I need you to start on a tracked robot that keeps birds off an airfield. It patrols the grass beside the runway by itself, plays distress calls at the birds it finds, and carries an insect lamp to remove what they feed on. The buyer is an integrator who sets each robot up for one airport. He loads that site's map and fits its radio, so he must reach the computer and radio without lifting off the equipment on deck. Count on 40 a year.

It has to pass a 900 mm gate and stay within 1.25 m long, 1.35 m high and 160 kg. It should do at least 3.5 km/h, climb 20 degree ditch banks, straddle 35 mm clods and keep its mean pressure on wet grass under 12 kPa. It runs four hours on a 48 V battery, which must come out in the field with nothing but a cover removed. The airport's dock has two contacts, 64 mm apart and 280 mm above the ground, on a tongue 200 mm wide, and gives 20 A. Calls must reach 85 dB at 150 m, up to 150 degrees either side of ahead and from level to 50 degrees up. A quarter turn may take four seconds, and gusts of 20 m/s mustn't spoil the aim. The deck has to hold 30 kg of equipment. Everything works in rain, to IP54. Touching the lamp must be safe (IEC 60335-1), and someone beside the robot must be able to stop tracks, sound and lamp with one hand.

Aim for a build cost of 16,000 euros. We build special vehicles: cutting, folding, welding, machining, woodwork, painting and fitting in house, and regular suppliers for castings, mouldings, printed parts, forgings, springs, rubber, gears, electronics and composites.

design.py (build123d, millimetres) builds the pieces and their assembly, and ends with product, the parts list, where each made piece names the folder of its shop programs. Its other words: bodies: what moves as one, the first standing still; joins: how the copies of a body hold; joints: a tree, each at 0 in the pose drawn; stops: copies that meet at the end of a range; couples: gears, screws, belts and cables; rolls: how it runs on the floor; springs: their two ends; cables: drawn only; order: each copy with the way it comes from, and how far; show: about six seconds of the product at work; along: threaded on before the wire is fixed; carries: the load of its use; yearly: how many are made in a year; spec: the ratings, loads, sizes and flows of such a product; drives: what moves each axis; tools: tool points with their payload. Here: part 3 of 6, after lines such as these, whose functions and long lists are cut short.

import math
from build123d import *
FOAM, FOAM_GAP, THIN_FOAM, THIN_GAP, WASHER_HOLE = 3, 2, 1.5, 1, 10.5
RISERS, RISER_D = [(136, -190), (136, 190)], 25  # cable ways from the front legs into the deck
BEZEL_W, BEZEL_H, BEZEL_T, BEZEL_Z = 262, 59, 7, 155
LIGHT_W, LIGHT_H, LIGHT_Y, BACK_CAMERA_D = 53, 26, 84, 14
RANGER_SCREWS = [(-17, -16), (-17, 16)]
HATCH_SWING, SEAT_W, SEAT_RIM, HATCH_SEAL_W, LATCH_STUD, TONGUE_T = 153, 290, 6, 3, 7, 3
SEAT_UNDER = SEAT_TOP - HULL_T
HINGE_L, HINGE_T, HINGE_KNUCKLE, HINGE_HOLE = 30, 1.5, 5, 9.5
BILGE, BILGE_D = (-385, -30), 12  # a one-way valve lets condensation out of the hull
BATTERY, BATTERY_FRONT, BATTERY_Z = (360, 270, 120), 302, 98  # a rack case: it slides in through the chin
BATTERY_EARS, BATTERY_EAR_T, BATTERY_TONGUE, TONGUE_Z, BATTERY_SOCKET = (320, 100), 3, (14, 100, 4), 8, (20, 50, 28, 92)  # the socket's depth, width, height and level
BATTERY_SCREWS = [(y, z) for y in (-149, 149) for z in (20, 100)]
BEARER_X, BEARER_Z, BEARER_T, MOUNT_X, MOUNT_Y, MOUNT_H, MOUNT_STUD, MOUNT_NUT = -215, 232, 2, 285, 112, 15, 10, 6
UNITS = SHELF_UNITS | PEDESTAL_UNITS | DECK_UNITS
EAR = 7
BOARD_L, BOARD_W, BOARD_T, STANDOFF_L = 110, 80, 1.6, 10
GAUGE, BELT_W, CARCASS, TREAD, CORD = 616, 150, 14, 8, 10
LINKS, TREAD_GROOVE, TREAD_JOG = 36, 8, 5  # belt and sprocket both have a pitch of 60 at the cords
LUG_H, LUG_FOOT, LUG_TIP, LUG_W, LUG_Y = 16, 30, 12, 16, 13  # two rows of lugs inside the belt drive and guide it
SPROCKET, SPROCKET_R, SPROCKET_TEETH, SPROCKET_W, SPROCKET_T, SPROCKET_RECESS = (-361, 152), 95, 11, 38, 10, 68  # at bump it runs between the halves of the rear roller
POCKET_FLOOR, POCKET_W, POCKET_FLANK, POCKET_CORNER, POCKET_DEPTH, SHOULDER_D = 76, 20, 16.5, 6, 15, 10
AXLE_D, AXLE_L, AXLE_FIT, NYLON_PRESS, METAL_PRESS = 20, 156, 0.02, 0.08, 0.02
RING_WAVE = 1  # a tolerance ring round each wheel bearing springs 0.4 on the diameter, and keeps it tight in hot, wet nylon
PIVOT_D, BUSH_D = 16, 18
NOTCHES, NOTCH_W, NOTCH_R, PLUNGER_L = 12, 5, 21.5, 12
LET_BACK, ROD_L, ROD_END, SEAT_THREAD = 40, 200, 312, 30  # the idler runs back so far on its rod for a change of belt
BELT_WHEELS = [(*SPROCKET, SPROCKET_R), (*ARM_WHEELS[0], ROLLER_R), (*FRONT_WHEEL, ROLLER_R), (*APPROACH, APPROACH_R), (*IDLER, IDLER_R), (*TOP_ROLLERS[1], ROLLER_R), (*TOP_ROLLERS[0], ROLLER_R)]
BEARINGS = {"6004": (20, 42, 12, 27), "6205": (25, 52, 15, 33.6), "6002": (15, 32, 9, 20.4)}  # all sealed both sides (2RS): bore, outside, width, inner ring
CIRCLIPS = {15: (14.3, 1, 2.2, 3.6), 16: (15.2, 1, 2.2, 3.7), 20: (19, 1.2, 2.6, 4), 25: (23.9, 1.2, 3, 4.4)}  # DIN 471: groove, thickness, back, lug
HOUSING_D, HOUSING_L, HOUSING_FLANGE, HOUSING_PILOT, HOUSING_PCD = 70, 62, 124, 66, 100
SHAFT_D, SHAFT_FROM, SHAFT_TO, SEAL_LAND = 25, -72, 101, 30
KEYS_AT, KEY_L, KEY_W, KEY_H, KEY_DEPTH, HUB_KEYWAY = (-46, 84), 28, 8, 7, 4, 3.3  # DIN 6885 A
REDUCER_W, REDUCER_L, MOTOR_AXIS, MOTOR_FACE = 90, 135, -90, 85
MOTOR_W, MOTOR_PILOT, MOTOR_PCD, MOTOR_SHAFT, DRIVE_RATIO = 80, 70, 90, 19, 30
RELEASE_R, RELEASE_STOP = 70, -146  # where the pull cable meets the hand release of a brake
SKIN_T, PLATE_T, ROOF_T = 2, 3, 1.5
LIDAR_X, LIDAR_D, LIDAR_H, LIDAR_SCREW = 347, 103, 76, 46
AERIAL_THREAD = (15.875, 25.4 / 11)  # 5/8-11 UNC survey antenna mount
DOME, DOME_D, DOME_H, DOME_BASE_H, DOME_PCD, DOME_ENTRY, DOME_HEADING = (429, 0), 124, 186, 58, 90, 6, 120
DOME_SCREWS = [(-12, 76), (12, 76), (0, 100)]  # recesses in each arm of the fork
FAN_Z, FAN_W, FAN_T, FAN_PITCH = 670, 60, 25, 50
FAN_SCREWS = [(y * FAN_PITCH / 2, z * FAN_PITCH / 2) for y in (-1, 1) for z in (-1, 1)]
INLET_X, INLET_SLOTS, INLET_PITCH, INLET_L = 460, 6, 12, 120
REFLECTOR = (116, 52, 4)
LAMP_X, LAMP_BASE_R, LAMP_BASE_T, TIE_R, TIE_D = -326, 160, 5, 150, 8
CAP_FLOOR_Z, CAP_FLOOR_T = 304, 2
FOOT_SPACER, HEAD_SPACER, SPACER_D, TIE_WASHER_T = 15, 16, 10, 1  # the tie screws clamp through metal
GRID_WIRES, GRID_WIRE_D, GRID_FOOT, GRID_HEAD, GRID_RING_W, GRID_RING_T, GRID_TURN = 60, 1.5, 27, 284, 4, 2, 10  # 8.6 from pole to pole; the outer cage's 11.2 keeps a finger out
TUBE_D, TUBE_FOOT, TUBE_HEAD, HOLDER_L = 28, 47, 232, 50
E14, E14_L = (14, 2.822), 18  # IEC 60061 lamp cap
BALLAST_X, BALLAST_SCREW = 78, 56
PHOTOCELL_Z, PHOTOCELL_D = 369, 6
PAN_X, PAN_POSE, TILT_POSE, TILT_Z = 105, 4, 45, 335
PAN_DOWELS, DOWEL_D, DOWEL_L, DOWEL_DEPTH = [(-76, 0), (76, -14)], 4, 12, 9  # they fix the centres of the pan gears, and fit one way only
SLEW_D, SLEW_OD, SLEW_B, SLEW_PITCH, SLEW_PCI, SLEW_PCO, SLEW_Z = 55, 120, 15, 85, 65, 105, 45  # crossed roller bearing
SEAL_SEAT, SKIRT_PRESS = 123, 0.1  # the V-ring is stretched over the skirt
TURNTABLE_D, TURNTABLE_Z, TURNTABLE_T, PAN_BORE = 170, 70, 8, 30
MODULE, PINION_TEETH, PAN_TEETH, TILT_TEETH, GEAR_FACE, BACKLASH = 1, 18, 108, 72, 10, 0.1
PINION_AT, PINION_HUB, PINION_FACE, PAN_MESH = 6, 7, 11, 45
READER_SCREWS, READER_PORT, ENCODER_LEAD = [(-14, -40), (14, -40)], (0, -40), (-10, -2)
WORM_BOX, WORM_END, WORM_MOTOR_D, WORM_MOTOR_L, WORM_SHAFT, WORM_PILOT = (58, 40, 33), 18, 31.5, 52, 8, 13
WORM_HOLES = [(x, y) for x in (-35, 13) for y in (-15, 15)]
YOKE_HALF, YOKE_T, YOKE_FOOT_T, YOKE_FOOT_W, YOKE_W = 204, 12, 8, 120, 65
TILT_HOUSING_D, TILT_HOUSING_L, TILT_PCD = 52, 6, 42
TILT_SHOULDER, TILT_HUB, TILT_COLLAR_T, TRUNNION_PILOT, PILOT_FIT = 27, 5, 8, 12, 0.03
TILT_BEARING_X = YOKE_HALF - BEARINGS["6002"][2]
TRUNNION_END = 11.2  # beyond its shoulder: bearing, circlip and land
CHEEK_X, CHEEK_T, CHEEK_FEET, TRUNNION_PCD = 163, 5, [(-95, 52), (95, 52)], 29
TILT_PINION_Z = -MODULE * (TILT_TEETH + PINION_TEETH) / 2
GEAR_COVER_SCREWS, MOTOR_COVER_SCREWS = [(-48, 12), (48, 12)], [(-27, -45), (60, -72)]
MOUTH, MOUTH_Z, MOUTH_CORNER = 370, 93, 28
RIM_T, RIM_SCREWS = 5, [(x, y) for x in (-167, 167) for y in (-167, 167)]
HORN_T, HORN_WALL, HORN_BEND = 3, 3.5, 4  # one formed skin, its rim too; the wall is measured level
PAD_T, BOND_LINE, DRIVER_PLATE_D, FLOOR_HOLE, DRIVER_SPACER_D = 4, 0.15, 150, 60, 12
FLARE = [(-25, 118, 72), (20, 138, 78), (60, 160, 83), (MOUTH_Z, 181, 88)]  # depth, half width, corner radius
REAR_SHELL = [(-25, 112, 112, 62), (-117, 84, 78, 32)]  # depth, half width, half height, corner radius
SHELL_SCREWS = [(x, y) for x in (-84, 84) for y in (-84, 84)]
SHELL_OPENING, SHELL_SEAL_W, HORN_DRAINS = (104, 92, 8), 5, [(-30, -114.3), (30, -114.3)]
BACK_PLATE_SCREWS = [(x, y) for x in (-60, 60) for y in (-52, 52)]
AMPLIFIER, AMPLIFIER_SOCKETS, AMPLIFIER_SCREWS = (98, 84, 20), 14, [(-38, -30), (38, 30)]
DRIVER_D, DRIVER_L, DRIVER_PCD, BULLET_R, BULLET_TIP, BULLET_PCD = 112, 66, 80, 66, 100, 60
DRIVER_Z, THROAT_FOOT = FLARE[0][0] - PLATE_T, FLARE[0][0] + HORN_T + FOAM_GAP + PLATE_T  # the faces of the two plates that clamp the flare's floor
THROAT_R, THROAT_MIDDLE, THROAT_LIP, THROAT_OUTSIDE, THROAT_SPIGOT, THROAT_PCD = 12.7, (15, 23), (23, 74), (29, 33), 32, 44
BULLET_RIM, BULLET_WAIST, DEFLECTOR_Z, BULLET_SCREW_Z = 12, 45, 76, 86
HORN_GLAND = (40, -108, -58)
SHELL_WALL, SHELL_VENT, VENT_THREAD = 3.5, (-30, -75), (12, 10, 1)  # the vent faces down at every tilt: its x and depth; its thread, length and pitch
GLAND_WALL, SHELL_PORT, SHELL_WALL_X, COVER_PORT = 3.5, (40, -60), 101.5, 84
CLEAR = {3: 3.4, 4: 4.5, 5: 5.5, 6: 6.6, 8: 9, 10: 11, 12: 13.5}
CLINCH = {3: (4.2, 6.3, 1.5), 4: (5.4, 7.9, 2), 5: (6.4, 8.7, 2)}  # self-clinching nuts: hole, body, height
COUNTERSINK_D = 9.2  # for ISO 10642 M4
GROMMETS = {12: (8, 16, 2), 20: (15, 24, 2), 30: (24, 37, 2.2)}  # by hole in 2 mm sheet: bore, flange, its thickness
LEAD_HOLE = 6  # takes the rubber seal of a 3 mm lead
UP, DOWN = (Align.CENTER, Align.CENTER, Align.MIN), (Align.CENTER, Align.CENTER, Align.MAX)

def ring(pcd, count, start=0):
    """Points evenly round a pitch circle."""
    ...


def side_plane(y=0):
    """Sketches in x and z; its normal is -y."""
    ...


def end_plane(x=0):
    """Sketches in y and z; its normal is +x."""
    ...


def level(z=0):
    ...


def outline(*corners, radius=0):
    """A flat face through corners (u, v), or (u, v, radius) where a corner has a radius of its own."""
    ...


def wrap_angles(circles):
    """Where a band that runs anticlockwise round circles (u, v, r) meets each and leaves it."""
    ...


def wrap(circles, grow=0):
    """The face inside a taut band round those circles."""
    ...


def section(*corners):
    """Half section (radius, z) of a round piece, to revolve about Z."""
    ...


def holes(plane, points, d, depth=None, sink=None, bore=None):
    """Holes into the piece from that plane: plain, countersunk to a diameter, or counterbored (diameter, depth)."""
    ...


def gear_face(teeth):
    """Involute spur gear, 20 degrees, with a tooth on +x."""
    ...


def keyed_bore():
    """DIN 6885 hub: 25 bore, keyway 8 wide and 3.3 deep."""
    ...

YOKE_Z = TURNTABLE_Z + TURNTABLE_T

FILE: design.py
def make_yoke_upright():
    """Stands welded on its foot; one bore takes the tilt bearing and the spigot of the gear. z = 0 is its inner face."""
    foot, neck, base = YOKE_FOOT_W / 2, YOKE_W / 2, YOKE_Z - TILT_Z
    half = [(base + YOKE_FOOT_T, foot), (base + 32, foot, 10), (base + 66, neck, 20), (0, neck)]
    with BuildPart() as upright:
        with BuildSketch():
            add(outline(*half, *[(c[0], -c[1], *c[2:]) for c in half[::-1]]))
            Circle(neck)
        extrude(amount=YOKE_T)
        holes(level(), [(0, 0)], BEARINGS["6002"][1] - METAL_PRESS)
        holes(level(), ring(TILT_PCD, 3), CLEAR[4])
    return upright.part


def make_tilt_housing():
    """Holds the bearing's outer ring in the upright, and makes room for the trunnion's end."""
    r, bore = TILT_HOUSING_D / 2, TILT_SHOULDER / 2
    with BuildPart() as housing:
        revolve(section((bore + 0.5, 0), (r - 0.5, 0), (r, 0.5), (r, TILT_HOUSING_L - 0.5), (r - 0.5, TILT_HOUSING_L), (bore, TILT_HOUSING_L), (bore, 0.5)), Axis.Z)
        holes(level(), ring(TILT_PCD, 3), CLEAR[4])
    return housing.part


def make_tilt_cap():
    with BuildPart() as cap:
        Cylinder(TILT_HOUSING_D / 2, SKIN_T, align=UP)
        holes(level(), ring(TILT_PCD, 3), CLEAR[4])
    return cap.part


def make_trunnion():
    """Its bearing stands between a shoulder and a circlip, so the hailer ties both uprights together."""
    seat, groove, shoulder = BEARINGS["6002"][0] / 2 - AXLE_FIT / 2, CIRCLIPS[15][0] / 2, TILT_BEARING_X - CHEEK_X - CHEEK_T
    clip, end, pilot = shoulder + BEARINGS["6002"][2], shoulder + TRUNNION_END, (TRUNNION_PILOT - PILOT_FIT) / 2
    with BuildPart() as trunnion:
        revolve(section(
            (0, -4), (pilot - 0.5, -4), (pilot, -3.5), (pilot, 0), (19.5, 0), (20, 0.5), (20, 5), (9.5, 5), (9.5, shoulder), (seat, shoulder), (seat, clip), (groove, clip), (groove, clip + 1.1), (seat, clip + 1.1),
            (seat, end - 0.4), (seat - 0.4, end), (0, end)), Axis.Z)
        holes(level(), ring(TRUNNION_PCD, 3), CLEAR[4])
    return trunnion.part


def tilt_hub(length):
    """Half section of a hub whose spigot fills the upright's bore as far as the bearing."""
    r, bore, spigot, top = TILT_HOUSING_D / 2, TILT_SHOULDER / 2, (BEARINGS["6002"][1] - METAL_PRESS - PILOT_FIT) / 2, length + YOKE_T - BEARINGS["6002"][2]
    return section((bore, 0), (r, 0), (r, length), (spigot, length), (spigot, top - 0.5), (spigot - 0.5, top), (bore, top))


def make_tilt_gear():
    """Fixed to the yoke; the tilt pinion walks round it."""
    with BuildPart() as gear:
        extrude(gear_face(TILT_TEETH), amount=GEAR_FACE, dir=(0, 0, 1))
        revolve(tilt_hub(GEAR_FACE + TILT_HUB), Axis.Z)
        holes(level(), [(0, 0)], TILT_SHOULDER)
        holes(level(), ring(TILT_PCD, 3), 4)
    return gear.part


def make_tilt_collar():
    """Stands in the gear's place on the right upright."""
    with BuildPart() as collar:
        revolve(tilt_hub(TILT_COLLAR_T), Axis.Z)
        holes(level(), ring(TILT_PCD, 3), 4)
    return collar.part


def tilt_motor_holes():
    """In y and z of the hailer; the motor points up the mouth."""
    return [(-x, TILT_PINION_Z + y) for x, y in WORM_HOLES]


def cheek_face():
    """A fork from the trunnion to two feet near the rim."""
    with BuildSketch() as face:
        for y, z in CHEEK_FEET:
            add(wrap([(0, 0, 24), (y, z, 9)]))
        with Locations(*CHEEK_FEET):
            Circle(CLEAR[5] / 2, mode=Mode.SUBTRACT)
    return face.sketch


def make_cheek():
    with BuildPart() as cheek:
        extrude(end_plane() * cheek_face(), amount=CHEEK_T, dir=(1, 0, 0))
        holes(end_plane(), ring(TRUNNION_PCD, 3, 90), CLEAR[4])
        holes(end_plane(), [(0, 0)], TRUNNION_PILOT)
    return cheek.part


def make_drive_cheek():
    """The left cheek, which also carries the tilt motor."""
    with BuildPart() as cheek:
        with BuildSketch(end_plane()):
            add(cheek_face())
            add(outline((-33, -69), (48, -69), (52, -79), (68, -79), (72, -69), (106, -69), (106, -21), (60, -21), (56, 20), (30, 44), (-30, 44), (-56, 20), (-45, -21), radius=5))
        extrude(amount=CHEEK_T)
        holes(end_plane(), ring(TRUNNION_PCD, 3, 90), CLEAR[4])
        holes(end_plane(), [(0, 0)], TRUNNION_PILOT)
        holes(end_plane(), [(0, TILT_PINION_Z)], WORM_PILOT)
        holes(end_plane(CHEEK_T), tilt_motor_holes(), CLEAR[4], sink=COUNTERSINK_D)
        holes(end_plane(), MOTOR_COVER_SCREWS, 4)
        holes(end_plane(), GEAR_COVER_SCREWS, 3)
    return cheek.part


def make_gear_cover():
    """Keeps fingers and rain out of the tilt gears."""
    gears, height = [(0, 0, MODULE * TILT_TEETH / 2 + 3), (0, TILT_PINION_Z, MODULE * PINION_TEETH / 2 + 4)], 22.5
    with BuildPart() as cover:
        extrude(end_plane() * wrap(gears, 2), amount=height, dir=(1, 0, 0))
        with BuildSketch(end_plane()):
            SlotCenterPoint((0, GEAR_COVER_SCREWS[0][1]), GEAR_COVER_SCREWS[0], 11)
        extrude(amount=3)
        extrude(end_plane() * wrap(gears), amount=height - 2, dir=(1, 0, 0), mode=Mode.SUBTRACT)
        holes(end_plane(), [(0, 0)], TILT_HOUSING_D + 2)
        holes(end_plane(), GEAR_COVER_SCREWS, CLEAR[3])
    return cover.part


def make_motor_cover():
    """Rain cover of the tilt motor."""
    depth, width, length, middle = WORM_BOX[2] + 1, WORM_BOX[1] + 2, 123, (42, TILT_PINION_Z)
    with BuildPart() as cover:
        with BuildSketch(end_plane()):
            with Locations(middle):
                RectangleRounded(length + 4, width + 4, 5)
            with Locations(*MOTOR_COVER_SCREWS):
                Circle(6)
        extrude(amount=-depth - 2)
        with BuildSketch(end_plane()):
            with Locations(middle):
                RectangleRounded(length, width, 3)
        extrude(amount=-depth, mode=Mode.SUBTRACT)
        holes(end_plane(), MOTOR_COVER_SCREWS, 2.8, 12)
        holes(end_plane(-depth), [(COVER_PORT, TILT_PINION_Z)], LEAD_HOLE, 2)
    return cover.part


def horn_body(rows, wall=0):
    """A loft through rounded rectangles: depth, half width, half height, corner radius."""
    return Solid.make_loft([(level(z) * outline(*[(i * (w - wall), j * (h - wall)) for i, j in ((-1, -1), (1, -1), (1, 1), (-1, 1))], radius=r - wall)).outer_wire() for z, w, h, r in rows])


def flare_body(wall=0):
    """The flare as a solid, less a wall of that thickness."""
    return horn_body([(z, w, w, r) for z, w, r in FLARE], wall)


def flare_room(rim):
    """The room inside the flare, and a plate of that half width across its mouth."""
    floor = FLARE[0][0] + HORN_T
    with BuildPart() as room:
        add(flare_body(HORN_WALL))
        split(bisect_by=level(floor), keep=Keep.TOP)
        fillet(room.faces().sort_by(Axis.Z)[0].edges(), HORN_BEND)
        with Locations((0, 0, MOUTH_Z)):
            Box(2 * rim, 2 * rim, 10, align=UP)
        fillet(room.faces().filter_by(Plane.XY).sort_by(Axis.Z)[1].inner_wires()[0].edges(), HORN_BEND)
    return room.part


def make_horn_flare():
    """The last of the folded horn's three passages."""
    floor = FLARE[0][0] + HORN_T
    room = flare_room(MOUTH / 2 + 5)
    with BuildPart() as flare:
        add(flare_body())
        fillet(flare.faces().sort_by(Axis.Z)[0].edges(), HORN_BEND + HORN_T)
        with BuildSketch(level(MOUTH_Z)):
            RectangleRounded(MOUTH, MOUTH, MOUTH_CORNER)
        extrude(amount=-HORN_T)
        add(room, mode=Mode.SUBTRACT)
        holes(level(MOUTH_Z), RIM_SCREWS, CLEAR[4], HORN_T)
        holes(level(floor), [(0, 0)], FLOOR_HOLE, HORN_T)
        holes(level(floor), ring(DRIVER_PCD, 4, 45), DRIVER_SPACER_D + 0.5, HORN_T)
        holes(level(floor), SHELL_SCREWS, 4, HORN_T)
        holes(level(floor + 6), HORN_DRAINS, 3.5, HORN_T + 6)  # rain runs out here, below the shell, when the mouth looks up
    return flare.part


def make_rim_frame():
    """Stiffens and guards the mouth; a screw holds it from behind at each corner."""
    _, half, corner = FLARE[-1]
    with BuildPart() as frame:
        with BuildSketch():
            RectangleRounded(MOUTH, MOUTH, MOUTH_CORNER)
            RectangleRounded(2 * (half - HORN_WALL), 2 * (half - HORN_WALL), corner - HORN_WALL, mode=Mode.SUBTRACT)
        extrude(amount=RIM_T)
        holes(level(), RIM_SCREWS, 4)
    return frame.part


def make_horn_block():
    """Bonded to a side of the flare; it spreads the load of the cheek's screws over the skin."""
    face, middle = end_plane(CHEEK_X), ring(TRUNNION_PCD, 3, 90)
    pad, flare = flare_body(-PAD_T), flare_body(-BOND_LINE)
    with BuildPart() as block:
        with BuildSketch(face):
            for y, z in CHEEK_FEET:
                add(wrap([(0, 0, 21), (y, z, 9)]))
        extrude(amount=-60)
        add(pad, mode=Mode.INTERSECT)
        with Locations(face):
            Cylinder(20, 50, align=DOWN)
            with Locations(*CHEEK_FEET):
                Cylinder(6.5, 24, align=DOWN)
        add(flare, mode=Mode.SUBTRACT)
        holes(face, [(0, 0)], 16, 50)
        holes(face, middle, 5, 13)  # M4 inserts
        holes(face, CHEEK_FEET, 6, 24)  # M5 inserts
    return block.part

def driver_disc(bore, t, hole):
    with BuildPart() as disc:
        Cylinder(DRIVER_PLATE_D / 2, t, align=UP)
        holes(level(), [(0, 0)], bore)
        holes(level(), ring(DRIVER_PCD, 4, 45), hole)
    return disc.part


def make_driver_plate():
    """Lies between the driver and the back of the flare's floor."""
    return driver_disc(THROAT_SPIGOT + 0.6, PLATE_T, CLEAR[6])


def make_throat_plate():
    """The driver's screws draw it down on metal spacers; the floor is clamped under its gasket, and is free to grow in the heat."""
    with BuildPart() as plate:
        add(driver_disc(THROAT_SPIGOT + 0.6, PLATE_T, CLEAR[6]))
        holes(level(), ring(THROAT_PCD, 3, 90), 4)
    return plate.part


def make_driver_gasket():
    return driver_disc(FLOOR_HOLE, FOAM, DRIVER_SPACER_D + 0.5)


def make_throat_gasket():
    return sleeve(2 * THROAT_R, THROAT_SPIGOT, -THIN_FOAM, 0)


def make_throat():
    """The first passage of the horn, from the driver's one inch exit; its outside is a wall of the second, and it carries the cover."""
    (lip_r, lip), (foot_r, head_r), spigot, start, wall = THROAT_LIP, THROAT_OUTSIDE, THROAT_SPIGOT / 2, DRIVER_Z + THIN_GAP, 3
    with BuildPart() as hollow:
        revolve(section((spigot + 0.5, THROAT_FOOT), (foot_r - wall, THROAT_FOOT), (head_r - wall - 1, 50), (lip_r - 1, 50), (THROAT_MIDDLE[0] + wall, THROAT_MIDDLE[1])), Axis.Z)
        with Locations(level(THROAT_FOOT)), PolarLocations(THROAT_PCD / 2, 3, 90):
            Box(20, 8, 16, align=UP, mode=Mode.SUBTRACT)
    with BuildPart() as throat:
        revolve(section(
            (THROAT_R, start), (spigot, start), (spigot, THROAT_FOOT), (foot_r, THROAT_FOOT), (head_r, lip - 8, 6), (lip_r + wall, lip, 2), (lip_r, lip), (*THROAT_MIDDLE, 300)), Axis.Z)
        add(hollow.part, mode=Mode.SUBTRACT)
        with Locations(level(lip)), PolarLocations(BULLET_PCD / 2, 3, 90):
            Cylinder(5.5, 18, align=DOWN)
        holes(level(lip), ring(BULLET_PCD, 3, 90), 5, 13)  # M4 inserts
        holes(level(THROAT_FOOT + 13), ring(THROAT_PCD, 3, 90), 2.8, 13)
    return throat.part


def shell_opening(grow=0):
    width, height, corner = SHELL_OPENING
    with BuildSketch() as opening:
        RectangleRounded(width + 2 * grow, height + 2 * grow, corner + grow)
    return opening.sketch


def make_horn_gasket():
    with BuildPart() as gasket:
        extrude(shell_opening(SHELL_SEAL_W) - shell_opening(), amount=-THIN_FOAM)
    return gasket.part


def vent_seat(wall=0):
    """Where the vent passes the shell's underside: on its outer face, or behind a wall of that thickness."""
    (front, _, high, _), (back, _, low, _) = REAR_SHELL
    (x, z), taper = SHELL_VENT, (high - low) / (front - back)
    return Plane((x, (front - z) * taper - high, z), (1, 0, 0), (0, -1, -taper)).offset(-wall / math.hypot(1, taper))


def make_horn_shell():
    """The hailer's back, which holds the driver and the amplifier."""
    front, back = REAR_SHELL[0][0], REAR_SHELL[1][0]
    gland = Plane(HORN_GLAND, (1, 0, 0), (0, -1, 0))
    with BuildPart() as room:
        add(horn_body(REAR_SHELL, SHELL_WALL))
        split(bisect_by=level(back + 8), keep=Keep.TOP)
        with Locations(*[(x, y, front) for x, y in SHELL_SCREWS]):
            Cylinder(8, 60, align=DOWN, mode=Mode.SUBTRACT)  # screw bosses
        with Locations(*[(x, y, back) for x, y in BACK_PLATE_SCREWS]):
            Cylinder(5, 14, align=UP, mode=Mode.SUBTRACT)
    with BuildPart() as shell:
        add(horn_body(REAR_SHELL))
        fillet(shell.faces().sort_by(Axis.Z)[0].edges(), 6)
        with Locations(gland):
            Cylinder(15, 16, align=DOWN)
        add(room.part, mode=Mode.SUBTRACT)
        holes(gland.offset(-GLAND_WALL), [(0, 0)], 24.5, 16)  # room for the gland's nut
        with BuildSketch(level(back)):
            RectangleRounded(*SHELL_OPENING)
        extrude(amount=8, mode=Mode.SUBTRACT)
        extrude(level(back) * shell_opening(SHELL_SEAL_W + 0.5), amount=THIN_GAP, mode=Mode.SUBTRACT)  # room for the gasket
        holes(level(front), SHELL_SCREWS, 2.8, 14)
        holes(-level(back), BACK_PLATE_SCREWS, 2.8, 12)
        holes(gland, [(0, 0)], 16.4, GLAND_WALL)
        holes(vent_seat().offset(1), [(0, 0)], VENT_THREAD[0] + 0.4, 2 * SHELL_WALL)
        holes(end_plane(REAR_SHELL[0][1]), [SHELL_PORT], LEAD_HOLE, 20)  # the tilt motor's lead
    return shell.part


def make_horn_back():
    """Closes the shell and cools the amplifier."""
    with BuildPart() as back:
        with BuildSketch():
            RectangleRounded(140, 126, 16)
        extrude(amount=-PLATE_T)
        holes(level(), BACK_PLATE_SCREWS, 4)
        holes(level(), AMPLIFIER_SCREWS, CLEAR[4])
    return back.part


def bullet(wall=0):
    """The cover as a solid, less a wall of that thickness."""
    r, shoulder = BULLET_R - wall, 42
    with BuildPart() as body:
        with BuildSketch(Plane.XZ):
            with Locations((0, shoulder)):
                Ellipse(r, BULLET_TIP - wall - shoulder)
                Rectangle(r, BULLET_TIP, align=(Align.MIN, Align.MIN), mode=Mode.INTERSECT)
                Rectangle(r, shoulder - BULLET_RIM, align=(Align.MIN, Align.MAX))
        revolve(axis=Axis.Z)
    return body.part


def make_driver_cover():
    """Its cone turns the sound back at the throat's lip, and its inside widens from there to the rim."""
    wall, lip = 3, THROAT_LIP[1]
    outside, inside = bullet(), bullet(wall)
    passage = turned_part((0, BULLET_RIM), (BULLET_R - wall - 0.5, BULLET_RIM), (BULLET_WAIST, lip), (BULLET_WAIST - 7, BULLET_TIP), (28, BULLET_TIP), (0, DEFLECTOR_Z))
    with BuildPart() as room:
        add(inside)
        add(passage, mode=Mode.INTERSECT)
        with Locations(level(lip)), PolarLocations(BULLET_PCD / 2, 3, 90):
            Cylinder(6, BULLET_TIP - lip, align=UP, mode=Mode.SUBTRACT)
    with BuildPart() as cover:
        add(outside)
        add(room.part, mode=Mode.SUBTRACT)
        holes(level(BULLET_TIP), ring(BULLET_PCD, 3, 90), CLEAR[4], BULLET_TIP - lip, bore=(8.5, BULLET_TIP - BULLET_SCREW_Z))
    return cover.part


# ---------------------------------------------------------------- bought parts


def belt_stations(count, start=0):
    """Planes on the belt's inner face, evenly along its cords from the back of the sprocket: x across, y along, z outward."""
    legs = []
    for (x, z, r), (a0, a1), (x1, z1, r1) in zip(BELT_WHEELS, wrap_angles(BELT_WHEELS), BELT_WHEELS[1:] + BELT_WHEELS[:1]):
        legs += [(x, z, r, a0, (r + CORD) * (a1 - a0), True), (x, z, r, a1, math.sqrt(math.dist((x, z), (x1, z1)) ** 2 - (r - r1) ** 2), False)]
    total, planes = sum(leg[4] for leg in legs), []
    for k in range(count):
        s = ((k + start) * total / count + (SPROCKET_R + CORD) * ((math.pi - legs[0][3]) % math.tau)) % total
        for x, z, r, a, length, round_wheel in legs:
            if s <= length:
                break
            s -= length
        a, run = (a + s / (r + CORD), 0) if round_wheel else (a, s)
        planes.append(Plane((x + r * math.cos(a) - run * math.sin(a), 0, z + r * math.sin(a) + run * math.cos(a)), (0, 1, 0), (math.cos(a), 0, math.sin(a))))
    return planes


def make_track():
    w, g, jog = BELT_W / 2 + 1, TREAD_GROOVE / 2, TREAD_JOG
    edge = [(-w, 0), (-26, 0), (-21, jog), (21, jog), (26, 0), (w, 0)]
    groove = Solid.extrude(level(CARCASS) * outline(*[(u, v - g) for u, v in edge], *[(u, v + g) for u, v in edge[::-1]]), (0, 0, TREAD + 1))
    foot, tip = LUG_FOOT / 2, LUG_TIP / 2
    lug = Solid.extrude(end_plane(-LUG_W / 2) * outline((-foot, 3), (-foot, 0), (-tip, -LUG_H), (tip, -LUG_H), (foot, 0), (foot, 3)), (LUG_W, 0, 0))
    with BuildPart() as track:
        with BuildSketch(side_plane()):
            add(wrap(BELT_WHEELS, CARCASS + TREAD))
            add(wrap(BELT_WHEELS), mode=Mode.SUBTRACT)
        extrude(amount=BELT_W / 2, both=True)
        with Locations(*belt_stations(2 * LINKS, 0.5)):
            add(groove, mode=Mode.SUBTRACT)
        with Locations(*belt_stations(LINKS, 0.5)), Locations((-LUG_Y, 0), (LUG_Y, 0)):
            add(lug)
    return track.part


def turned_part(*corners):
    with BuildPart() as part:
        revolve(section(*corners), Axis.Z)
    return part.part


def sleeve(bore, outside, z0, z1):
    return turned_part((bore / 2, z0), (outside / 2, z0), (outside / 2, z1), (bore / 2, z1))


def make_motor_case():
    with BuildPart() as case:
        with BuildSketch():
            RectangleRounded(MOTOR_W, MOTOR_W, 4)
        extrude(amount=-10)
        Box(MOTOR_W, MOTOR_W, 115, align=DOWN)
        with Locations(*[(x, y, -10) for x, y in ring(MOTOR_PCD + 10, 4, 45)]):
            Box(20, 20, 105, align=DOWN, mode=Mode.SUBTRACT)  # room for the flange screws
        Cylinder(MOTOR_PILOT / 2 - 0.02, 3, align=UP)
        with Locations((MOTOR_W / 2 + 6, 0, -95)):
            Box(12, 22, 26)  # power and brake socket
        holes(level(), ring(MOTOR_PCD, 4, 45), CLEAR[6])
        holes(level(3), [(0, 0)], MOTOR_SHAFT + 0.2, 103)
        holes(level(-19.8), [(0, 0)], 41, 60.4)
    return case.part


def make_motor_brake():
    with BuildPart() as brake:
        revolve(section((0, -115), (38, -115), (38, -147), (36, -149), (0, -149)), Axis.Z)
        with Locations((36, 0, RELEASE_STOP), (36, 0, RELEASE_STOP + 13)):
            Box(RELEASE_R + 4 - 36, 10, 3, align=(Align.MIN, Align.CENTER, Align.MIN))  # the stop of the pull cable's sheath, and the release lever
    return brake.part


def make_motor_encoder():
    return turned_part((0, -149), (30, -149), (29, -175, 3), (0, -175))


def make_motor_shaft():
    with BuildPart() as shaft:
        revolve(section((0, -99), (MOTOR_SHAFT / 2, -99), (MOTOR_SHAFT / 2, -80), (20, -80), (20, -20), (MOTOR_SHAFT / 2, -20), (MOTOR_SHAFT / 2, 34), (MOTOR_SHAFT / 2 - 1, 35), (0, 35)), Axis.Z)
        with Locations((MOTOR_SHAFT / 2, 0, 20)):
            Box(5, 6, 22)  # its key
    return shaft.part


def make_reducer_case():
    inlet = Plane((MOTOR_FACE, 0, MOTOR_AXIS), (0, 1, 0), (1, 0, 0))
    with BuildPart() as case:
        with BuildSketch():
            RectangleRounded(REDUCER_W, REDUCER_W, 5)
        extrude(amount=-16)
        Cylinder(REDUCER_W / 2 - 1, REDUCER_L - REDUCER_W, align=DOWN)
        with BuildSketch(level(-REDUCER_L)):
            RectangleRounded(REDUCER_W, REDUCER_W, 8)
        extrude(amount=REDUCER_W)
        with BuildSketch(inlet):
            RectangleRounded(MOTOR_W, MOTOR_W, 4)
        extrude(amount=REDUCER_W / 2 - MOTOR_FACE)
        holes(level(), [(0, 0)], HOUSING_PILOT + 0.05, 5)
        holes(level(), [(0, 0)], 45.2, 105)
        holes(level(MOTOR_AXIS + 24.2), [(0, 0)], 77, 8.4)
        holes(inlet.offset(-19.8), [(0, 0)], 41, 8.4)
        holes(level(), ring(HOUSING_PCD, 4, 45), 8, 15)
        holes(inlet, [(0, 0)], MOTOR_PILOT, 4)
        holes(inlet, [(0, 0)], 32.2, MOTOR_FACE)
        holes(inlet, ring(MOTOR_PCD, 4, 45), 6, 13)
    return case.part


def make_reducer_output():
    with BuildPart() as output:
        with Locations((0, 0, -6)):
            Cylinder(22.5, 98, align=DOWN)
        with Locations((0, 0, MOTOR_AXIS + 24)):
            Cylinder(38, 7.7, align=DOWN)  # its crown wheel
        extrude(keyed_bore(), amount=-80, mode=Mode.SUBTRACT)
    return output.part


def make_reducer_input():
    with BuildPart() as hub:
        with Locations((0, 0, 5)):
            Cylinder(16, MOTOR_FACE - 28, align=UP)
        with Locations((0, 0, 20)):
            Cylinder(20, 8, align=UP)
        Cylinder(MOTOR_SHAFT / 2, 37, align=UP, mode=Mode.SUBTRACT)
        Box(MOTOR_SHAFT / 2 + 2.8, 6, 37, align=(Align.MIN, Align.CENTER, Align.MIN), mode=Mode.SUBTRACT)
    return hub.part


def make_inner_ring(size):
    bore, _, width, inner = BEARINGS[size]
    return turned_part((bore / 2, 0.6), (bore / 2 + 0.6, 0), (inner / 2, 0), (inner / 2, width), (bore / 2 + 0.6, width), (bore / 2, width - 0.6))


def make_outer_ring(size):
    _, outside, width, inner = BEARINGS[size]
    return turned_part((inner / 2 + 0.3, 0), (outside / 2 - 0.6, 0), (outside / 2, 0.6), (outside / 2, width - 0.6), (outside / 2 - 0.6, width), (inner / 2 + 0.3, width))


def make_circlip(shaft):
    groove, t, back, lug = CIRCLIPS[shaft]
    with BuildPart() as clip:
        with BuildSketch():
            with Locations((0, 0.2 * back)):
                Circle(groove / 2 + 0.8 * back)
            with Locations((0, -groove / 2)):
                Rectangle(11, 2 * lug)
            Circle(groove / 2 + lug, mode=Mode.INTERSECT)
            Circle(groove / 2, mode=Mode.SUBTRACT)
            Rectangle(3.6, shaft, align=(Align.CENTER, Align.MAX), mode=Mode.SUBTRACT)
        extrude(amount=t)
    return clip.part


def make_shaft_seal():
    r, outside = SEAL_LAND / 2, BEARINGS["6205"][1] / 2
    return turned_part((outside, 0), (outside, 7), (r + 1.5, 7), (r, 6.4), (r + 1.5, 5), (r, 2), (r + 2, 0.4), (r + 2.6, 5), (outside - 2.5, 5), (outside - 2.5, 0))


def make_o_ring(radius, cord):
    with BuildPart() as seal:
        Torus(radius, cord / 2)
    return seal.part


def make_v_ring():
    r, stretch = SEAL_SEAT / 2, 1.25
    return turned_part((r - stretch, 0), (r + 3.5, 0), (r + 3.5, 4.6), (r + 2.4, 5.2), (r + 5, 8), (r + 3.6, 8), (r + 0.8, 5.6), (r - stretch, 5.6))


def make_key():
    with BuildPart() as key:
        with BuildSketch():
            SlotOverall(KEY_L, KEY_W)
        extrude(amount=KEY_H)
    return key.part


def make_bush():
    return turned_part((PIVOT_D / 2, 1), (12, 1), (12, 0), (BUSH_D / 2, 0), (BUSH_D / 2, -15.2), (BUSH_D / 2 - 0.4, -16), (PIVOT_D / 2, -16))


def make_battery():
    """x = 0 is its front."""
    (length, width, height), (reach, tongue_w, tongue_t) = BATTERY, BATTERY_TONGUE
    with BuildPart() as battery:
        with BuildSketch(end_plane()):
            with Locations((0, height / 2)):
                RectangleRounded(width, height, 4)
        extrude(amount=-length)
        with BuildSketch(end_plane()):
            with Locations((0, height / 2)):
                RectangleRounded(*BATTERY_EARS, 6)
        extrude(amount=-BATTERY_EAR_T)
        with BuildSketch(end_plane(-length)):
            with Locations((0, TONGUE_Z)):
                Rectangle(tongue_w, tongue_t)
        extrude(amount=-reach)
        chamfer(battery.faces().sort_by(Axis.X)[0].edges(), 1.5)
        with Locations((BATTERY_SOCKET[0] / 2, 0, BATTERY_SOCKET[3])):
            Box(*BATTERY_SOCKET[:3])  # keyed power and data socket
        with Locations((0, 0, height / 2)):
            Box(22, 110, 8, align=(Align.MIN, Align.CENTER, Align.CENTER))  # handle
            Box(15, 94, 8, align=(Align.MIN, Align.CENTER, Align.CENTER), mode=Mode.SUBTRACT)
        holes(end_plane(), BATTERY_SCREWS, CLEAR[5] + 1, BATTERY_EAR_T)
    return battery.part


def make_rubber_mount():
    return turned_part((0, -MOUNT_STUD), (3, -MOUNT_STUD), (3, 0), (10, 0), (10, MOUNT_H), (3, MOUNT_H), (3, MOUNT_H - MOUNT_NUT), (0, MOUNT_H - MOUNT_NUT))


def unit_ports(name):
    """Sockets along the top of a bought box."""
    length, width, height, _ = UNITS[name]
    count = max(2, length // 24)
    return [((k - (count - 1) / 2) * 20, y * (width / 2 - 10), height + 6) for y in ((-1, 1) if width > 20 else (0,)) for k in range(count)]


def make_unit(name):
    length, width, height, _ = UNITS[name]
    with BuildPart() as case:
        with BuildSketch():
            RectangleRounded(length + 4 * EAR - 2, 24, 4)
        extrude(amount=3)
        Box(length, width, height, align=UP)
        with Locations((0, 0, height)), GridLocations(0, 8, 1, max(1, (width - 40) // 8)):
            Box(length, 4, 6, align=DOWN, mode=Mode.SUBTRACT)  # cooling fins
        with Locations(*unit_ports(name)):
            Box(15, 12, 6, align=DOWN)
        holes(level(), [(way * (length / 2 + EAR), 0) for way in (-1, 1)], CLEAR[4])
    return case.part


def panel_part(*head, behind=36):
    """A control for a 22 mm panel hole; head: its section above the panel."""
    return turned_part((0, -behind), (10, -behind), (10, -14), (11, -14), (11, 0), *head)


def make_stop_body():
    return panel_part((16, 0), (17, 14), (9, 14), (9, 2), (0, 2), behind=44)


def make_stop_head():
    return turned_part((0, 7), (8.9, 7), (8.9, 18), (18, 18), (19, 19), (20.5, 33, 2), (0, 33))


def make_latch_body():
    return turned_part((3.05, -LATCH_STUD), (6, -LATCH_STUD), (6, 0), (8, 0), (7.5, 2), (3.05, 2))


def make_latch_knob():
    with BuildPart() as knob:
        revolve(section((0, SEAT_UNDER), (3, SEAT_UNDER), (3, 2.1), (5, 2.1), (5, 8, 1), (0, 8)), Axis.Z)
        with Locations((0, 0, SEAT_UNDER)):
            Box(4.2, 4.2, TONGUE_T, align=DOWN)
        holes(-level(SEAT_UNDER - TONGUE_T), [(0, 0)], 3, 7)
        with Locations((0, 0, 8)):
            Box(2.2, 10, 2.5, align=DOWN, mode=Mode.SUBTRACT)  # coin slot
    return knob.part


def make_latch_tongue():
    with BuildPart() as tongue:
        with BuildSketch(level(SEAT_UNDER - TONGUE_T)):
            SlotCenterPoint((0, 6), (0, 13), 13)
        extrude(amount=TONGUE_T / 2)
        extrude(tongue.faces().sort_by(Axis.Z)[-1], amount=TONGUE_T / 2, taper=65)  # the ramp draws the hatch onto its gasket
        Box(4.2, 4.2, 30, mode=Mode.SUBTRACT)
    return tongue.part


def make_signal_base():
    return panel_part((26, 0), (26, 15), (0, 15))


def make_signal_lens():
    return turned_part((0, 15), (25, 15), (25, 42, 22), (0, 42))


def make_isolator():
    with BuildPart() as switch:
        add(panel_part((20, 0), (20, 8), (9, 8), (9, 14), (0, 14), behind=40))
        with Locations((0, 0, 14)):
            Box(40, 9, 14, align=UP)
    return switch.part


def make_fuse_holder():
    return panel_part((15, 0), (15, 4), (12, 4), (12, 22, 2), (0, 22), behind=40)


def make_charge_fuse():
    return panel_part((15, 0), (15, 4), (9, 4), (9, 18, 2), (0, 18), behind=40)


def make_charging_socket():
    return panel_part((15, 0), (15, 3), (12, 3), (12, 15), (9, 15), (9, 4), (0, 4), behind=24)


def make_release_knob():
    return panel_part((14, 0), (14, 4), (4, 4), (4, 14), (15, 16), (15, 26, 3), (0, 26), behind=24)


def make_drain_valve():
    r = BILGE_D / 2 + 0.3
    return turned_part((4, 1), (8, 1), (8, 0), (r, 0), (r, -5), (1.5, -12), (0, -12), (0, -11), (4, -5))


def make_rod_antenna():
    return turned_part((0, -16), (8, -16), (8, 0), (13, 0), (13, 3), (9, 3), (9, 20), (12, 21), (12, 42), (13, 42), (13, 272, 2), (0, 272))


def make_whip():
    return turned_part((0, -12), (4, -12), (4, 0), (8, 0), (8, 6), (6, 6), (6, 22), (4.5, 26), (4, 98, 2), (0, 98))


def make_aerial_base():
    return turned_part((0, -14), (AERIAL_THREAD[0] / 2, -14), (AERIAL_THREAD[0] / 2, 0), (36, 0), (36, 10), (0, 10))


def make_aerial_radome():
    return turned_part((0, 10), (35, 10), (34, 26, 7), (0, 28))


def make_lidar():
    r = LIDAR_D / 2
    with BuildPart() as lidar:
        with BuildSketch():
            RectangleRounded(2 * LIDAR_SCREW + 14, 2 * LIDAR_SCREW + 14, 7)
        extrude(amount=4)
        revolve(section((0, 4), (r, 4), (r, 20), (r - 1.5, 20), (r - 1.5, 60), (r, 60), (r, LIDAR_H, 4), (0, LIDAR_H)), Axis.Z)
        holes(level(), ring(2 * LIDAR_SCREW * math.sqrt(2), 4, 45), CLEAR[4])
    return lidar.part


def dome_face():
    return Plane((0, 0, DOME_H - DOME_D / 2), (0, 1, 0), (0.8, 0, -0.6)).offset(DOME_D / 2 - 9)


def make_dome_body():
    r, top = DOME_D / 2, DOME_BASE_H - 0.2
    with BuildPart() as base:
        revolve(section((0, 0), (r + 2, 0), (r + 1, DOME_BASE_H - 2), (r - 1, DOME_BASE_H - 2), (r - 1, top), (20.1, top), (20.1, top - 4), (24.1, top - 4), (24.1, top - 10), (0, top - 10)), Axis.Z)
        holes(-level(), ring(DOME_PCD, 3), 4, 9)
        holes(-level(), [(0, 0)], 34, DOME_ENTRY)  # cable entry, inside the base's own seal
    return base.part


def make_dome_fork():
    r, middle, collar = DOME_D / 2, DOME_H - DOME_D / 2, DOME_BASE_H - 4.3
    with BuildPart() as fork:
        with BuildSketch(Plane.XZ):
            with BuildLine():
                Polyline((0, DOME_H), (0, collar - 5.8), (24, collar - 5.8), (24, collar), (20, collar), (20, DOME_BASE_H), (r, DOME_BASE_H), (r, middle))
                RadiusArc((r, middle), (0, DOME_H), -r)
            make_face()
        revolve(axis=Axis.Z)
        with Locations((r + 10, 0, DOME_BASE_H + 2)):
            Box(2 * r, 66, DOME_H, align=UP, mode=Mode.SUBTRACT)  # the ball shows between the arms of its fork
        with Locations((0, 0, middle)):
            Sphere(r - 1.9, rotation=(90, 0, 0), mode=Mode.SUBTRACT)
        for way in (-1, 1):
            holes(Plane((0, way * r, 0), (1, 0, 0), (0, way, 0)), [(x, -way * z) for x, z in DOME_SCREWS], 5, 3)
    return fork.part


def make_dome_ball():
    with BuildPart() as ball:
        with Locations((0, 0, DOME_H - DOME_D / 2)):
            Sphere(DOME_D / 2 - 2, rotation=(90, 0, 0))
        with Locations(dome_face()):
            Cylinder(25, 12, align=UP, mode=Mode.SUBTRACT)
    return ball.part


def make_dome_window():
    with BuildPart() as window:
        with Locations(dome_face()):
            Cylinder(25, 2, align=UP)
    return window.part


def make_reflector():
    with BuildPart() as reflector:
        with BuildSketch():
            RectangleRounded(*REFLECTOR[:2], 4)
        extrude(amount=REFLECTOR[2])
    return reflector.part


def make_fan():
    with BuildPart() as fan:
        with BuildSketch():
            RectangleRounded(FAN_W, FAN_W, 4)
            Circle(FAN_W / 2 - 1.5, mode=Mode.SUBTRACT)
            Circle(15.5)
        extrude(amount=FAN_T)
        with PolarLocations(22, 3, 30):
            Box(16, 3, 3, align=UP)  # struts
        with Locations((0, 0, 14)), PolarLocations(21, 7):
            Box(13, 1, 18, rotation=(40, 0, 0))  # blades
        holes(level(), FAN_SCREWS, 4)
    return fan.part


def make_fan_guard():
    with BuildPart() as guard:
        with BuildSketch():
            RectangleRounded(FAN_W, FAN_W, 4)
            for r in range(FAN_W // 2 - 2, 6, -6):
                Circle(r, mode=Mode.SUBTRACT)
                Circle(r - 4.5)
            for turn in (45, 135):
                Rectangle(FAN_W, 2, rotation=turn)
            Circle(3, mode=Mode.SUBTRACT)
        extrude(amount=SKIN_T)
        holes(level(), FAN_SCREWS, CLEAR[4])
    return guard.part


def make_air_filter():
    with BuildPart() as mat:
        Box(INLET_SLOTS * INLET_PITCH + 14, INLET_L + 20, 8, align=UP)
    return mat.part


def make_back_light():
    with BuildPart() as light:
        Box(LIGHT_W + 6, LIGHT_H + 6, 2, align=UP)
        Box(LIGHT_W, LIGHT_H, BEZEL_T - THIN_GAP - 1, align=UP)
        with BuildSketch():
            RectangleRounded(LIGHT_W - 3, LIGHT_H - 3, 3)
        extrude(amount=-20 - THIN_GAP)
    return light.part


def make_back_camera():
    return turned_part((0, -24), (BACK_CAMERA_D / 2, -24), (BACK_CAMERA_D / 2, 3), (4, 3), (4, 4, 0.9), (0, 4))


def make_ranger_case():
    with BuildPart() as case:
        with Locations((-17, 0)):
            Box(32, 46, 21, align=UP)
        with Locations((-33, 0, 10.5)):
            Box(4, 34, 15, mode=Mode.SUBTRACT)
        holes(-level(), RANGER_SCREWS, 3, 7)
    return case.part


def make_ranger_window():
    with BuildPart() as window:
        with Locations((-31.5, 0, 10.5)):
            Box(1, 34, 15)
    return window.part


def hinge_leaf(side, knuckles):
    """The pin lies along x, the leaves lie flat on z = 0."""
    r = HINGE_KNUCKLE / 2
    with BuildPart() as leaf:
        with Locations((0, side * (HINGE_L / 2 + r + 0.2) / 2)):
            Box(HINGE_L, HINGE_L / 2 - r - 0.2, HINGE_T, align=UP)
        for x in knuckles:
            with Locations((x, 0, r)):
                Cylinder(r, HINGE_L / 3 - 0.2, rotation=(0, 90, 0))
            with Locations((x, side * r / 1.5)):
                Box(HINGE_L / 3 - 0.2, 2 * r / 1.5, HINGE_T, align=UP)
        with Locations((0, 0, r)):
            Cylinder(1.2 if side < 0 else 1.25, HINGE_L - 0.2, rotation=(0, 90, 0), mode=Mode.ADD if side < 0 else Mode.SUBTRACT)
        holes(level(), [(x, side * HINGE_HOLE) for x in (-HINGE_HOLE, HINGE_HOLE)], CLEAR[3])
    return leaf.part


def make_fixed_leaf():
    return hinge_leaf(-1, (-HINGE_L / 3, HINGE_L / 3))


def make_moving_leaf():
    return hinge_leaf(1, (0,))


def make_lamp_tube():
    r, cap = TUBE_D / 2, E14[0] / 2
    return turned_part((0, TUBE_FOOT), (r, TUBE_FOOT, 4), (r, TUBE_HEAD - 4), (9, TUBE_HEAD), (cap, TUBE_HEAD), (cap, TUBE_HEAD + E14_L - 2), (2, TUBE_HEAD + E14_L), (0, TUBE_HEAD + E14_L))


def make_tube_holder():
    socket, floor = E14[0] / 2, HOLDER_L - E14_L - 1
    return turned_part((0, -8), (2.5, -8), (2.5, 0), (14, 0), (14, 22), (12.5, 24), (12.5, HOLDER_L), (socket, HOLDER_L), (socket, floor), (0, floor))


def make_photocell():
    return turned_part((0, -9), (PHOTOCELL_D / 2 - 0.05, -9), (PHOTOCELL_D / 2 - 0.05, 0), (4, 0), (4, 1.5, 1), (0, 1.5))


def make_rain_sensor():
    return turned_part((0, -10), (6, -10), (6, 0), (15, 0), (14, 2.5), (0, 2.5))


def make_insulator():
    height = CAP_FLOOR_Z - GRID_HEAD
    return turned_part((2, 0), (5, 0), (5, 6), (8, 8), (5, 10), (8, 12), (6, 14), (6, height), (2, height), (2, height - 8), (0, height - 8), (0, 8), (2, 8))


def make_ballast():
    with BuildPart() as ballast:
        Box(16, 2 * BALLAST_SCREW + 14, 2, align=UP)
        Box(56, 2 * BALLAST_SCREW - 16, 40, align=UP)
        holes(level(), [(0, -BALLAST_SCREW), (0, BALLAST_SCREW)], CLEAR[4])
    return ballast.part


def make_eye_bolt():
    with BuildPart() as eye:
        Cylinder(3, 14, align=DOWN)
        with BuildSketch():
            RegularPolygon(6, 6, major_radius=False)
        extrude(amount=6)
        Cylinder(3, 11, align=UP)
        with Locations((0, 0, 25)):
            Torus(14.5, 2, rotation=(0, 90, 0))
    return eye.part


def make_slew_outer_ring():
    p, h, c = SLEW_PITCH / 2 + 0.25, 4.2, SLEW_B / 2
    with BuildPart() as outer:
        revolve(section((p, 0), (SLEW_OD / 2 - 0.7, 0), (SLEW_OD / 2, 0.7), (SLEW_OD / 2, SLEW_B - 0.7), (SLEW_OD / 2 - 0.7, SLEW_B), (p, SLEW_B), (p, c + h), (p + h, c), (p, c - h)), Axis.Z)
        holes(level(SLEW_B), ring(SLEW_PCO, 8, 22.5), CLEAR[5], bore=(9.5, 5.4))
    return outer.part


def make_slew_inner_ring():
    p, h, c = SLEW_PITCH / 2, 4.2, SLEW_B / 2
    with BuildPart() as inner:
        revolve(section((SLEW_D / 2, 0), (p - 0.25, 0), (p - 0.25, c - h), (p, c - h), (p + h, c), (p, c + h), (p - 0.25, c + h), (p - 0.25, SLEW_B), (SLEW_D / 2, SLEW_B)), Axis.Z)
        holes(level(), ring(SLEW_PCI, 8), 5)
    return inner.part


def make_worm_case():
    length, width, height = WORM_BOX
    with BuildPart() as case:
        with BuildSketch():
            with Locations((WORM_END - length / 2, 0)):
                RectangleRounded(length, width, 3)
        extrude(amount=-height)
        Cylinder((WORM_PILOT - PILOT_FIT) / 2, 3, align=UP)
        with Locations(Location((WORM_END - length, 0, -height / 2), (0, -90, 0))):
            Cylinder(WORM_MOTOR_D / 2, WORM_MOTOR_L, align=UP)
            Cylinder(6, WORM_MOTOR_L + 2.5, align=UP)
        holes(level(), [(0, 0)], WORM_SHAFT + 0.1)
        holes(level(), WORM_HOLES, 4, 6.5)
    return case.part


def make_worm_shaft():
    top, r = PINION_AT + PINION_HUB + PINION_FACE, WORM_SHAFT / 2 - 0.01
    with BuildPart() as shaft:
        revolve(section((0, -WORM_BOX[2]), (r, -WORM_BOX[2]), (r, top - 0.5), (r - 0.5, top), (0, top)), Axis.Z)
        holes(end_plane(), [(0, PINION_AT + PINION_HUB / 2)], 3)
    return shaft.part


def make_encoder_ring():
    return sleeve(40, 54, 0, 6)


def make_encoder_reader():
    with BuildPart() as reader:
        with Locations((0, -38.5)):
            Box(40, 22, 8.5, align=UP)
        holes(level(8.5), READER_SCREWS, CLEAR[3], bore=(6, 4.5))
    return reader.part


def make_tilt_encoder():
    with BuildPart() as encoder:
        revolve(section((0, 0), (TILT_HOUSING_D / 2, 0), (TILT_HOUSING_D / 2, 5), (16, 5), (16, 11, 3), (0, 11)), Axis.Z)
        holes(level(), ring(TILT_PCD, 3), CLEAR[4])
    return encoder.part


def make_magnet():
    return turned_part((0, 0), (3, 0), (3, 3), (0, 3))


def make_compression_driver():
    r = DRIVER_D / 2
    with BuildPart() as driver:
        revolve(section((0, 6), (THROAT_R, 6), (THROAT_R, 0), (r - 6, 0), (r, 8), (r, 52), (r - 14, DRIVER_L), (0, DRIVER_L)), Axis.Z)  # a one inch throat behind its moisture membrane
        holes(-level(), ring(DRIVER_PCD, 4, 45), 6, 13)
    return driver.part


def make_amplifier():
    length, width, height = AMPLIFIER
    with BuildPart() as amplifier:
        with BuildSketch():
            RectangleRounded(length, width, 6)
        extrude(amount=height)
        with Locations((0, 0, AMPLIFIER_SOCKETS)):
            Box(length + 4, 15, 10)  # sockets of the driver and the tilt motor
            with Locations((HORN_GLAND[0] / 2, -width / 2)):
                Box(24, 4, 10)  # socket of the hailer cable
        holes(-level(), [(x, -y) for x, y in AMPLIFIER_SCREWS], 4, 8)
    return amplifier.part


def make_shell_vent():
    """Its membrane lets the sealed shell breathe, so that a shower on the hot hailer draws no water in."""
    d, length, _ = VENT_THREAD
    with BuildPart() as vent:
        with BuildSketch():
            RegularPolygon(8, 6, major_radius=False)
        extrude(amount=3)
        revolve(section((0, -length), (d / 2 - 0.6, -length), (d / 2, 0.6 - length), (d / 2, 3), (7.5, 3), (7.5, 5.5, 1), (0, 5.5)), Axis.Z)
    return vent.part


def make_gland():
    with BuildPart() as gland:
        with BuildSketch():
            RegularPolygon(9.5, 6, major_radius=False)
        extrude(amount=3.5)
        revolve(section((0, -8), (8, -8), (8, 5.5), (10.6, 5.5), (10.6, 19), (7.6, 25), (0, 25)), Axis.Z)
        holes(level(), [(0, 0)], 9)
    return gland.part


# ---------------------------------------------------------------- fasteners

CAP_HEADS = {3: (5.5, 2.5), 4: (7, 3), 5: (8.5, 4), 6: (10, 5), 8: (13, 6), 10: (16, 8)}  # head, key
BUTTON_HEADS = {3: (5.7, 1.65, 2), 4: (7.6, 2.2, 2.5), 5: (9.5, 2.75, 3), 6: (10.5, 3.3, 4), 8: (14, 4.4, 5)}  # head, height, key
NUTS = {"Stop nut M6": (6, 10, 7), "Stop nut M12": (12, 18, 14.4), "Locknut M12": (12, 18, 6), "Weld nut M8": (8, 14, 6.5), "Panel nut M8": (8, 11, 2.5), "Panel nut M12": (12, 14, 2), "Panel nut M16": (16, 20, 3), "Gland nut": (16, 20, 3.5), "Panel nut M22": (22, 26, 4)}

WASHERS = {  # bore, outside, thickness
    "Washer M5": (5.3, 10, 1), "Washer M8": (8.4, 16, 1.6), "Wide washer M5": (5.3, 15, TIE_WASHER_T), "Wide washer M6": (6.4, 18, 1.6), "Wide washer M12": (13, 37, 3), "Sealing ring": (8.2, 12, 1),
    "Rubber washer M6": (6, 12, 1.2), "Rubber washer M10": (10, 15, 1.2), "Rubber washer M12": (12, 24, 1.2),
    "Sealing ring M6": (6.2, 10, 1), "Spring washer M6": (6.1, 11.8, 1.6), "Foot spacer": (5.3, SPACER_D, FOOT_SPACER), "Driver spacer": (6.4, DRIVER_SPACER_D, HORN_T + FOAM_GAP)}


def socket_screw(d, length, key, *head):
    top = head[-1][1]
    with BuildPart() as screw:
        revolve(section((0, -length), (0.4 * d, -length), (d / 2, 0.1 * d - length), *head, (0, top)), Axis.Z)
        with BuildSketch(level(top)):
            RegularPolygon(key / 2, 6, major_radius=False)
        extrude(amount=-0.4 * d, mode=Mode.SUBTRACT)
    return screw.part


def make_cap_screw(d, length):
    head, key = CAP_HEADS[d]
    return socket_screw(d, length, key, (d / 2, 0), (head / 2, 0), (head / 2, 0.9 * d), (head / 2 - 0.1 * d, d))


def make_button_screw(d, length):
    head, height, key = BUTTON_HEADS[d]
    return socket_screw(d, length, key, (d / 2, 0), (head / 2, 0), (head / 2, 0.15 * height), (0.42 * head, 0.55 * height), (0.62 * key, height))


def make_countersunk_screw(d, length):
    return socket_screw(d, length, BUTTON_HEADS[d][2], (d / 2, -0.62 * d), (1.12 * d, 0))


def make_shoulder_screw():
    """ISO 7379; z = 0 is the end of its shoulder."""
    r = SHOULDER_D / 2 - 0.015
    return socket_screw(8, 13, 5, (4, -2.8), (3.1, -2.8), (3.1, 0), (r, 0), (r, SPROCKET_T), (8, SPROCKET_T), (8, SPROCKET_T + 6), (7, SPROCKET_T + 7))


def make_tapping_screw(d, length):
    with BuildPart() as screw:
        revolve(section((0, -length), (0.1 * d, -length), (d / 2, 0.8 * d - length), (d / 2, 0), (0.94 * d, 0), (0.94 * d, 0.45 * d), (0.64 * d, 0.83 * d), (0, 0.83 * d)), Axis.Z)
        with Locations((0, 0, 0.83 * d)), PolarLocations(0, 2, 0, 180):
            Box(d, 0.2 * d, d, mode=Mode.SUBTRACT)
    return screw.part


def make_thumb_screw():
    return turned_part((0, -8), (2, -8), (2, 0), (4, 0), (4, 6), (8, 6), (8, 10, 1), (0, 10))


def make_nut(name):
    d, flats, height = NUTS[name]
    with BuildPart() as nut:
        with BuildSketch():
            RegularPolygon(flats / 2, 6, major_radius=False)
            Circle(d / 2, mode=Mode.SUBTRACT)
        extrude(amount=height)
    return nut.part


def make_washer(name):
    bore, outside, thickness = WASHERS[name]
    return sleeve(bore, outside, 0, thickness)


def make_clinch_nut(d):
    shank, body, height = (v / 2 for v in CLINCH[d])
    return turned_part((d / 2, -0.9), (shank, -0.9), (shank, 0), (body, 0), (body, 2 * height), (d / 2, 2 * height))


def make_grommet(hole):
    r, (bore, flange, t) = hole / 2, GROMMETS[hole]
    return turned_part((bore / 2, t, 0.4), (flange / 2, t, 0.8), (flange / 2, 0), (r, 0), (r, -2), (flange / 2, -2), (flange / 2, -2 - t, 0.8), (bore / 2, -2 - t, 0.4))

def make_riser_bush():
    r = RISER_D / 2
    return turned_part((r - 1.5, 1.5, 1), (r + 2, 1.5), (r + 2, 0), (r, 0), (r, -13.5), (r - 0.5, -14), (r - 1.5, -14))


def make_lead_seal():
    return sleeve(3, LEAD_HOLE + 0.8, -4, 0)


def make_tolerance_ring():
    """Drawn as fitted and without its waves."""
    _, outside, width, _ = BEARINGS["6004"]
    return sleeve(outside - METAL_PRESS, outside + 2 * RING_WAVE, 0, width)


def make_bore_seal():
    """Keeps rain out of the pan bore, round the hailer's cable and the tilt encoder's."""
    with BuildPart() as seal:
        Cylinder(PAN_BORE / 2 + 1.1, 10, align=DOWN)
        holes(level(), [(0, 0)], 8)
        holes(level(), [ENCODER_LEAD], 3.2)
    return seal.part


def make_tension_rod():
    return turned_part((0, 0), (5.4, 0), (6, -0.6), (6, 0.6 - ROD_L), (5.4, -ROD_L), (0, -ROD_L))


def make_ball_plunger():
    return turned_part((0, -PLUNGER_L), (2.5, -PLUNGER_L), (2.5, -0.4), (2.1, 0), (1.4, 0), (0.8, 0.7), (0, 0.9))


def make_cable_tie():
    """Round a tie rod and the lamp's lead."""
    held = [(0, 0, TIE_D / 2), (-TIE_D / 2 - 2, 0, 1.5)]
    with BuildPart() as tie:
        extrude(wrap(held, 1) - wrap(held), amount=3, dir=(0, 0, 1))
        with Locations((0, TIE_D / 2 + 2.5)):
            Box(5, 4, 3, align=UP)
    return tie.part


def make_cross_pin():
    with BuildPart() as pin:
        revolve(section((0.9, 0), (1.25, 0), (1.5, 0.5), (1.5, 13.5), (1.25, 14), (0.9, 14)), Axis.Z, 345)
    return pin.part


def make_dowel():
    r = DOWEL_D / 2
    return turned_part((0, 0), (r - 0.4, 0), (r, 0.4), (r, DOWEL_L - 0.4), (r - 0.4, DOWEL_L), (0, DOWEL_L))


def make_insert(d, length):
    return sleeve(d, d + 1, -length, 0)


def make_board_standoff():
    return sleeve(3, 4.2, 0, STANDOFF_L)


# ---------------------------------------------------------------- where each copy stands, and the order of assembly

# Every screw goes in with medium thread-locker, which also seals the threads that pass a wall.
PLACES, BODIES, JOINS, JOINTS, STOPS, COUPLES, SPRINGS, DRIVES, ORDER = {}, {"chassis": []}, [], [], [], [], [], [], []
X, Y, Z, UNDER = Vector(1, 0, 0), Vector(0, 1, 0), Vector(0, 0, 1), Rot(180, 0, 0)


def at(origin, way=Z, x=None):
    """A place whose z points that way."""
    way = Vector(way)
    return Location(Plane(origin, x or (X if abs(way.X) < 0.5 else Y), way))


def z_of(spot):
    return Plane(spot).z_dir


def place(piece, *spots, body="chassis"):
    """Adds copies of a piece, and gives their names."""
    PLACES.setdefault(piece, []).extend(spots)
    names = [f"{piece}-{k + 1}" for k in range(len(PLACES[piece]) - len(spots), len(PLACES[piece]))]
    BODIES.setdefault(body, []).extend(names)
    return names


def put(copies, way=None, travel=60, **more):
    return {"put": copies, **({"from": list(way), "travel": travel} if way is not None else {}), **more}


def put_along(copies, *moves):
    return {"put": copies, "path": [list(m) for m in moves]}


def group(name, *steps):
    ORDER.append({"group": name, "steps": list(steps)})
    return ["@" + name]


def fit(piece, face, points, travel=40, body="chassis"):
    """Screws, nuts and the like at points of a face, put on along its z."""
    return put(place(piece, *[face * Pos(*p) for p in points], body=body), z_of(face), travel)


def join(how, these, those):
    JOINS.extend([a, b, how] for a in these for b in those)


def hinge(name, on, origin, axis, **more):
    JOINTS.append({"name": name, "type": "hinge", "on": on, "moves": name, "at": list(origin), "axis": list(axis), **more})


def bearing(size, spot, inner_body, outer_body):
    return place(f"Bearing {size} inner ring", spot, body=inner_body) + place(f"Bearing {size} outer ring", spot, body=outer_body)


def mesh_turn(direction, gear_turn, teeth):
    """How far a pinion in that direction is turned, so that a gap meets the gear's tooth."""
    return direction + 180 + (180 + (direction - gear_turn) * teeth) / PINION_TEETH


def clinch(d, back, points, sheet):
    """Nuts pressed into the back of a sheet."""
    step = fit(f"Clinch nut M{d}", back, points, 10)
    join("press", step["put"], sheet)
    return step


def bedded(these, those):
    join("glue", these, those)  # a bead of sealant keeps the rain out; screws or a rim carry the load


def seal_lead(spot, wall, body="chassis"):
    """A rubber seal pushed into a lead's hole."""
    step = fit("Lead seal", spot, [(0, 0)], 10, body)
    join("press", step["put"], wall)
    return step


def flipped(points):
    return [(x, -y) for x, y in points]
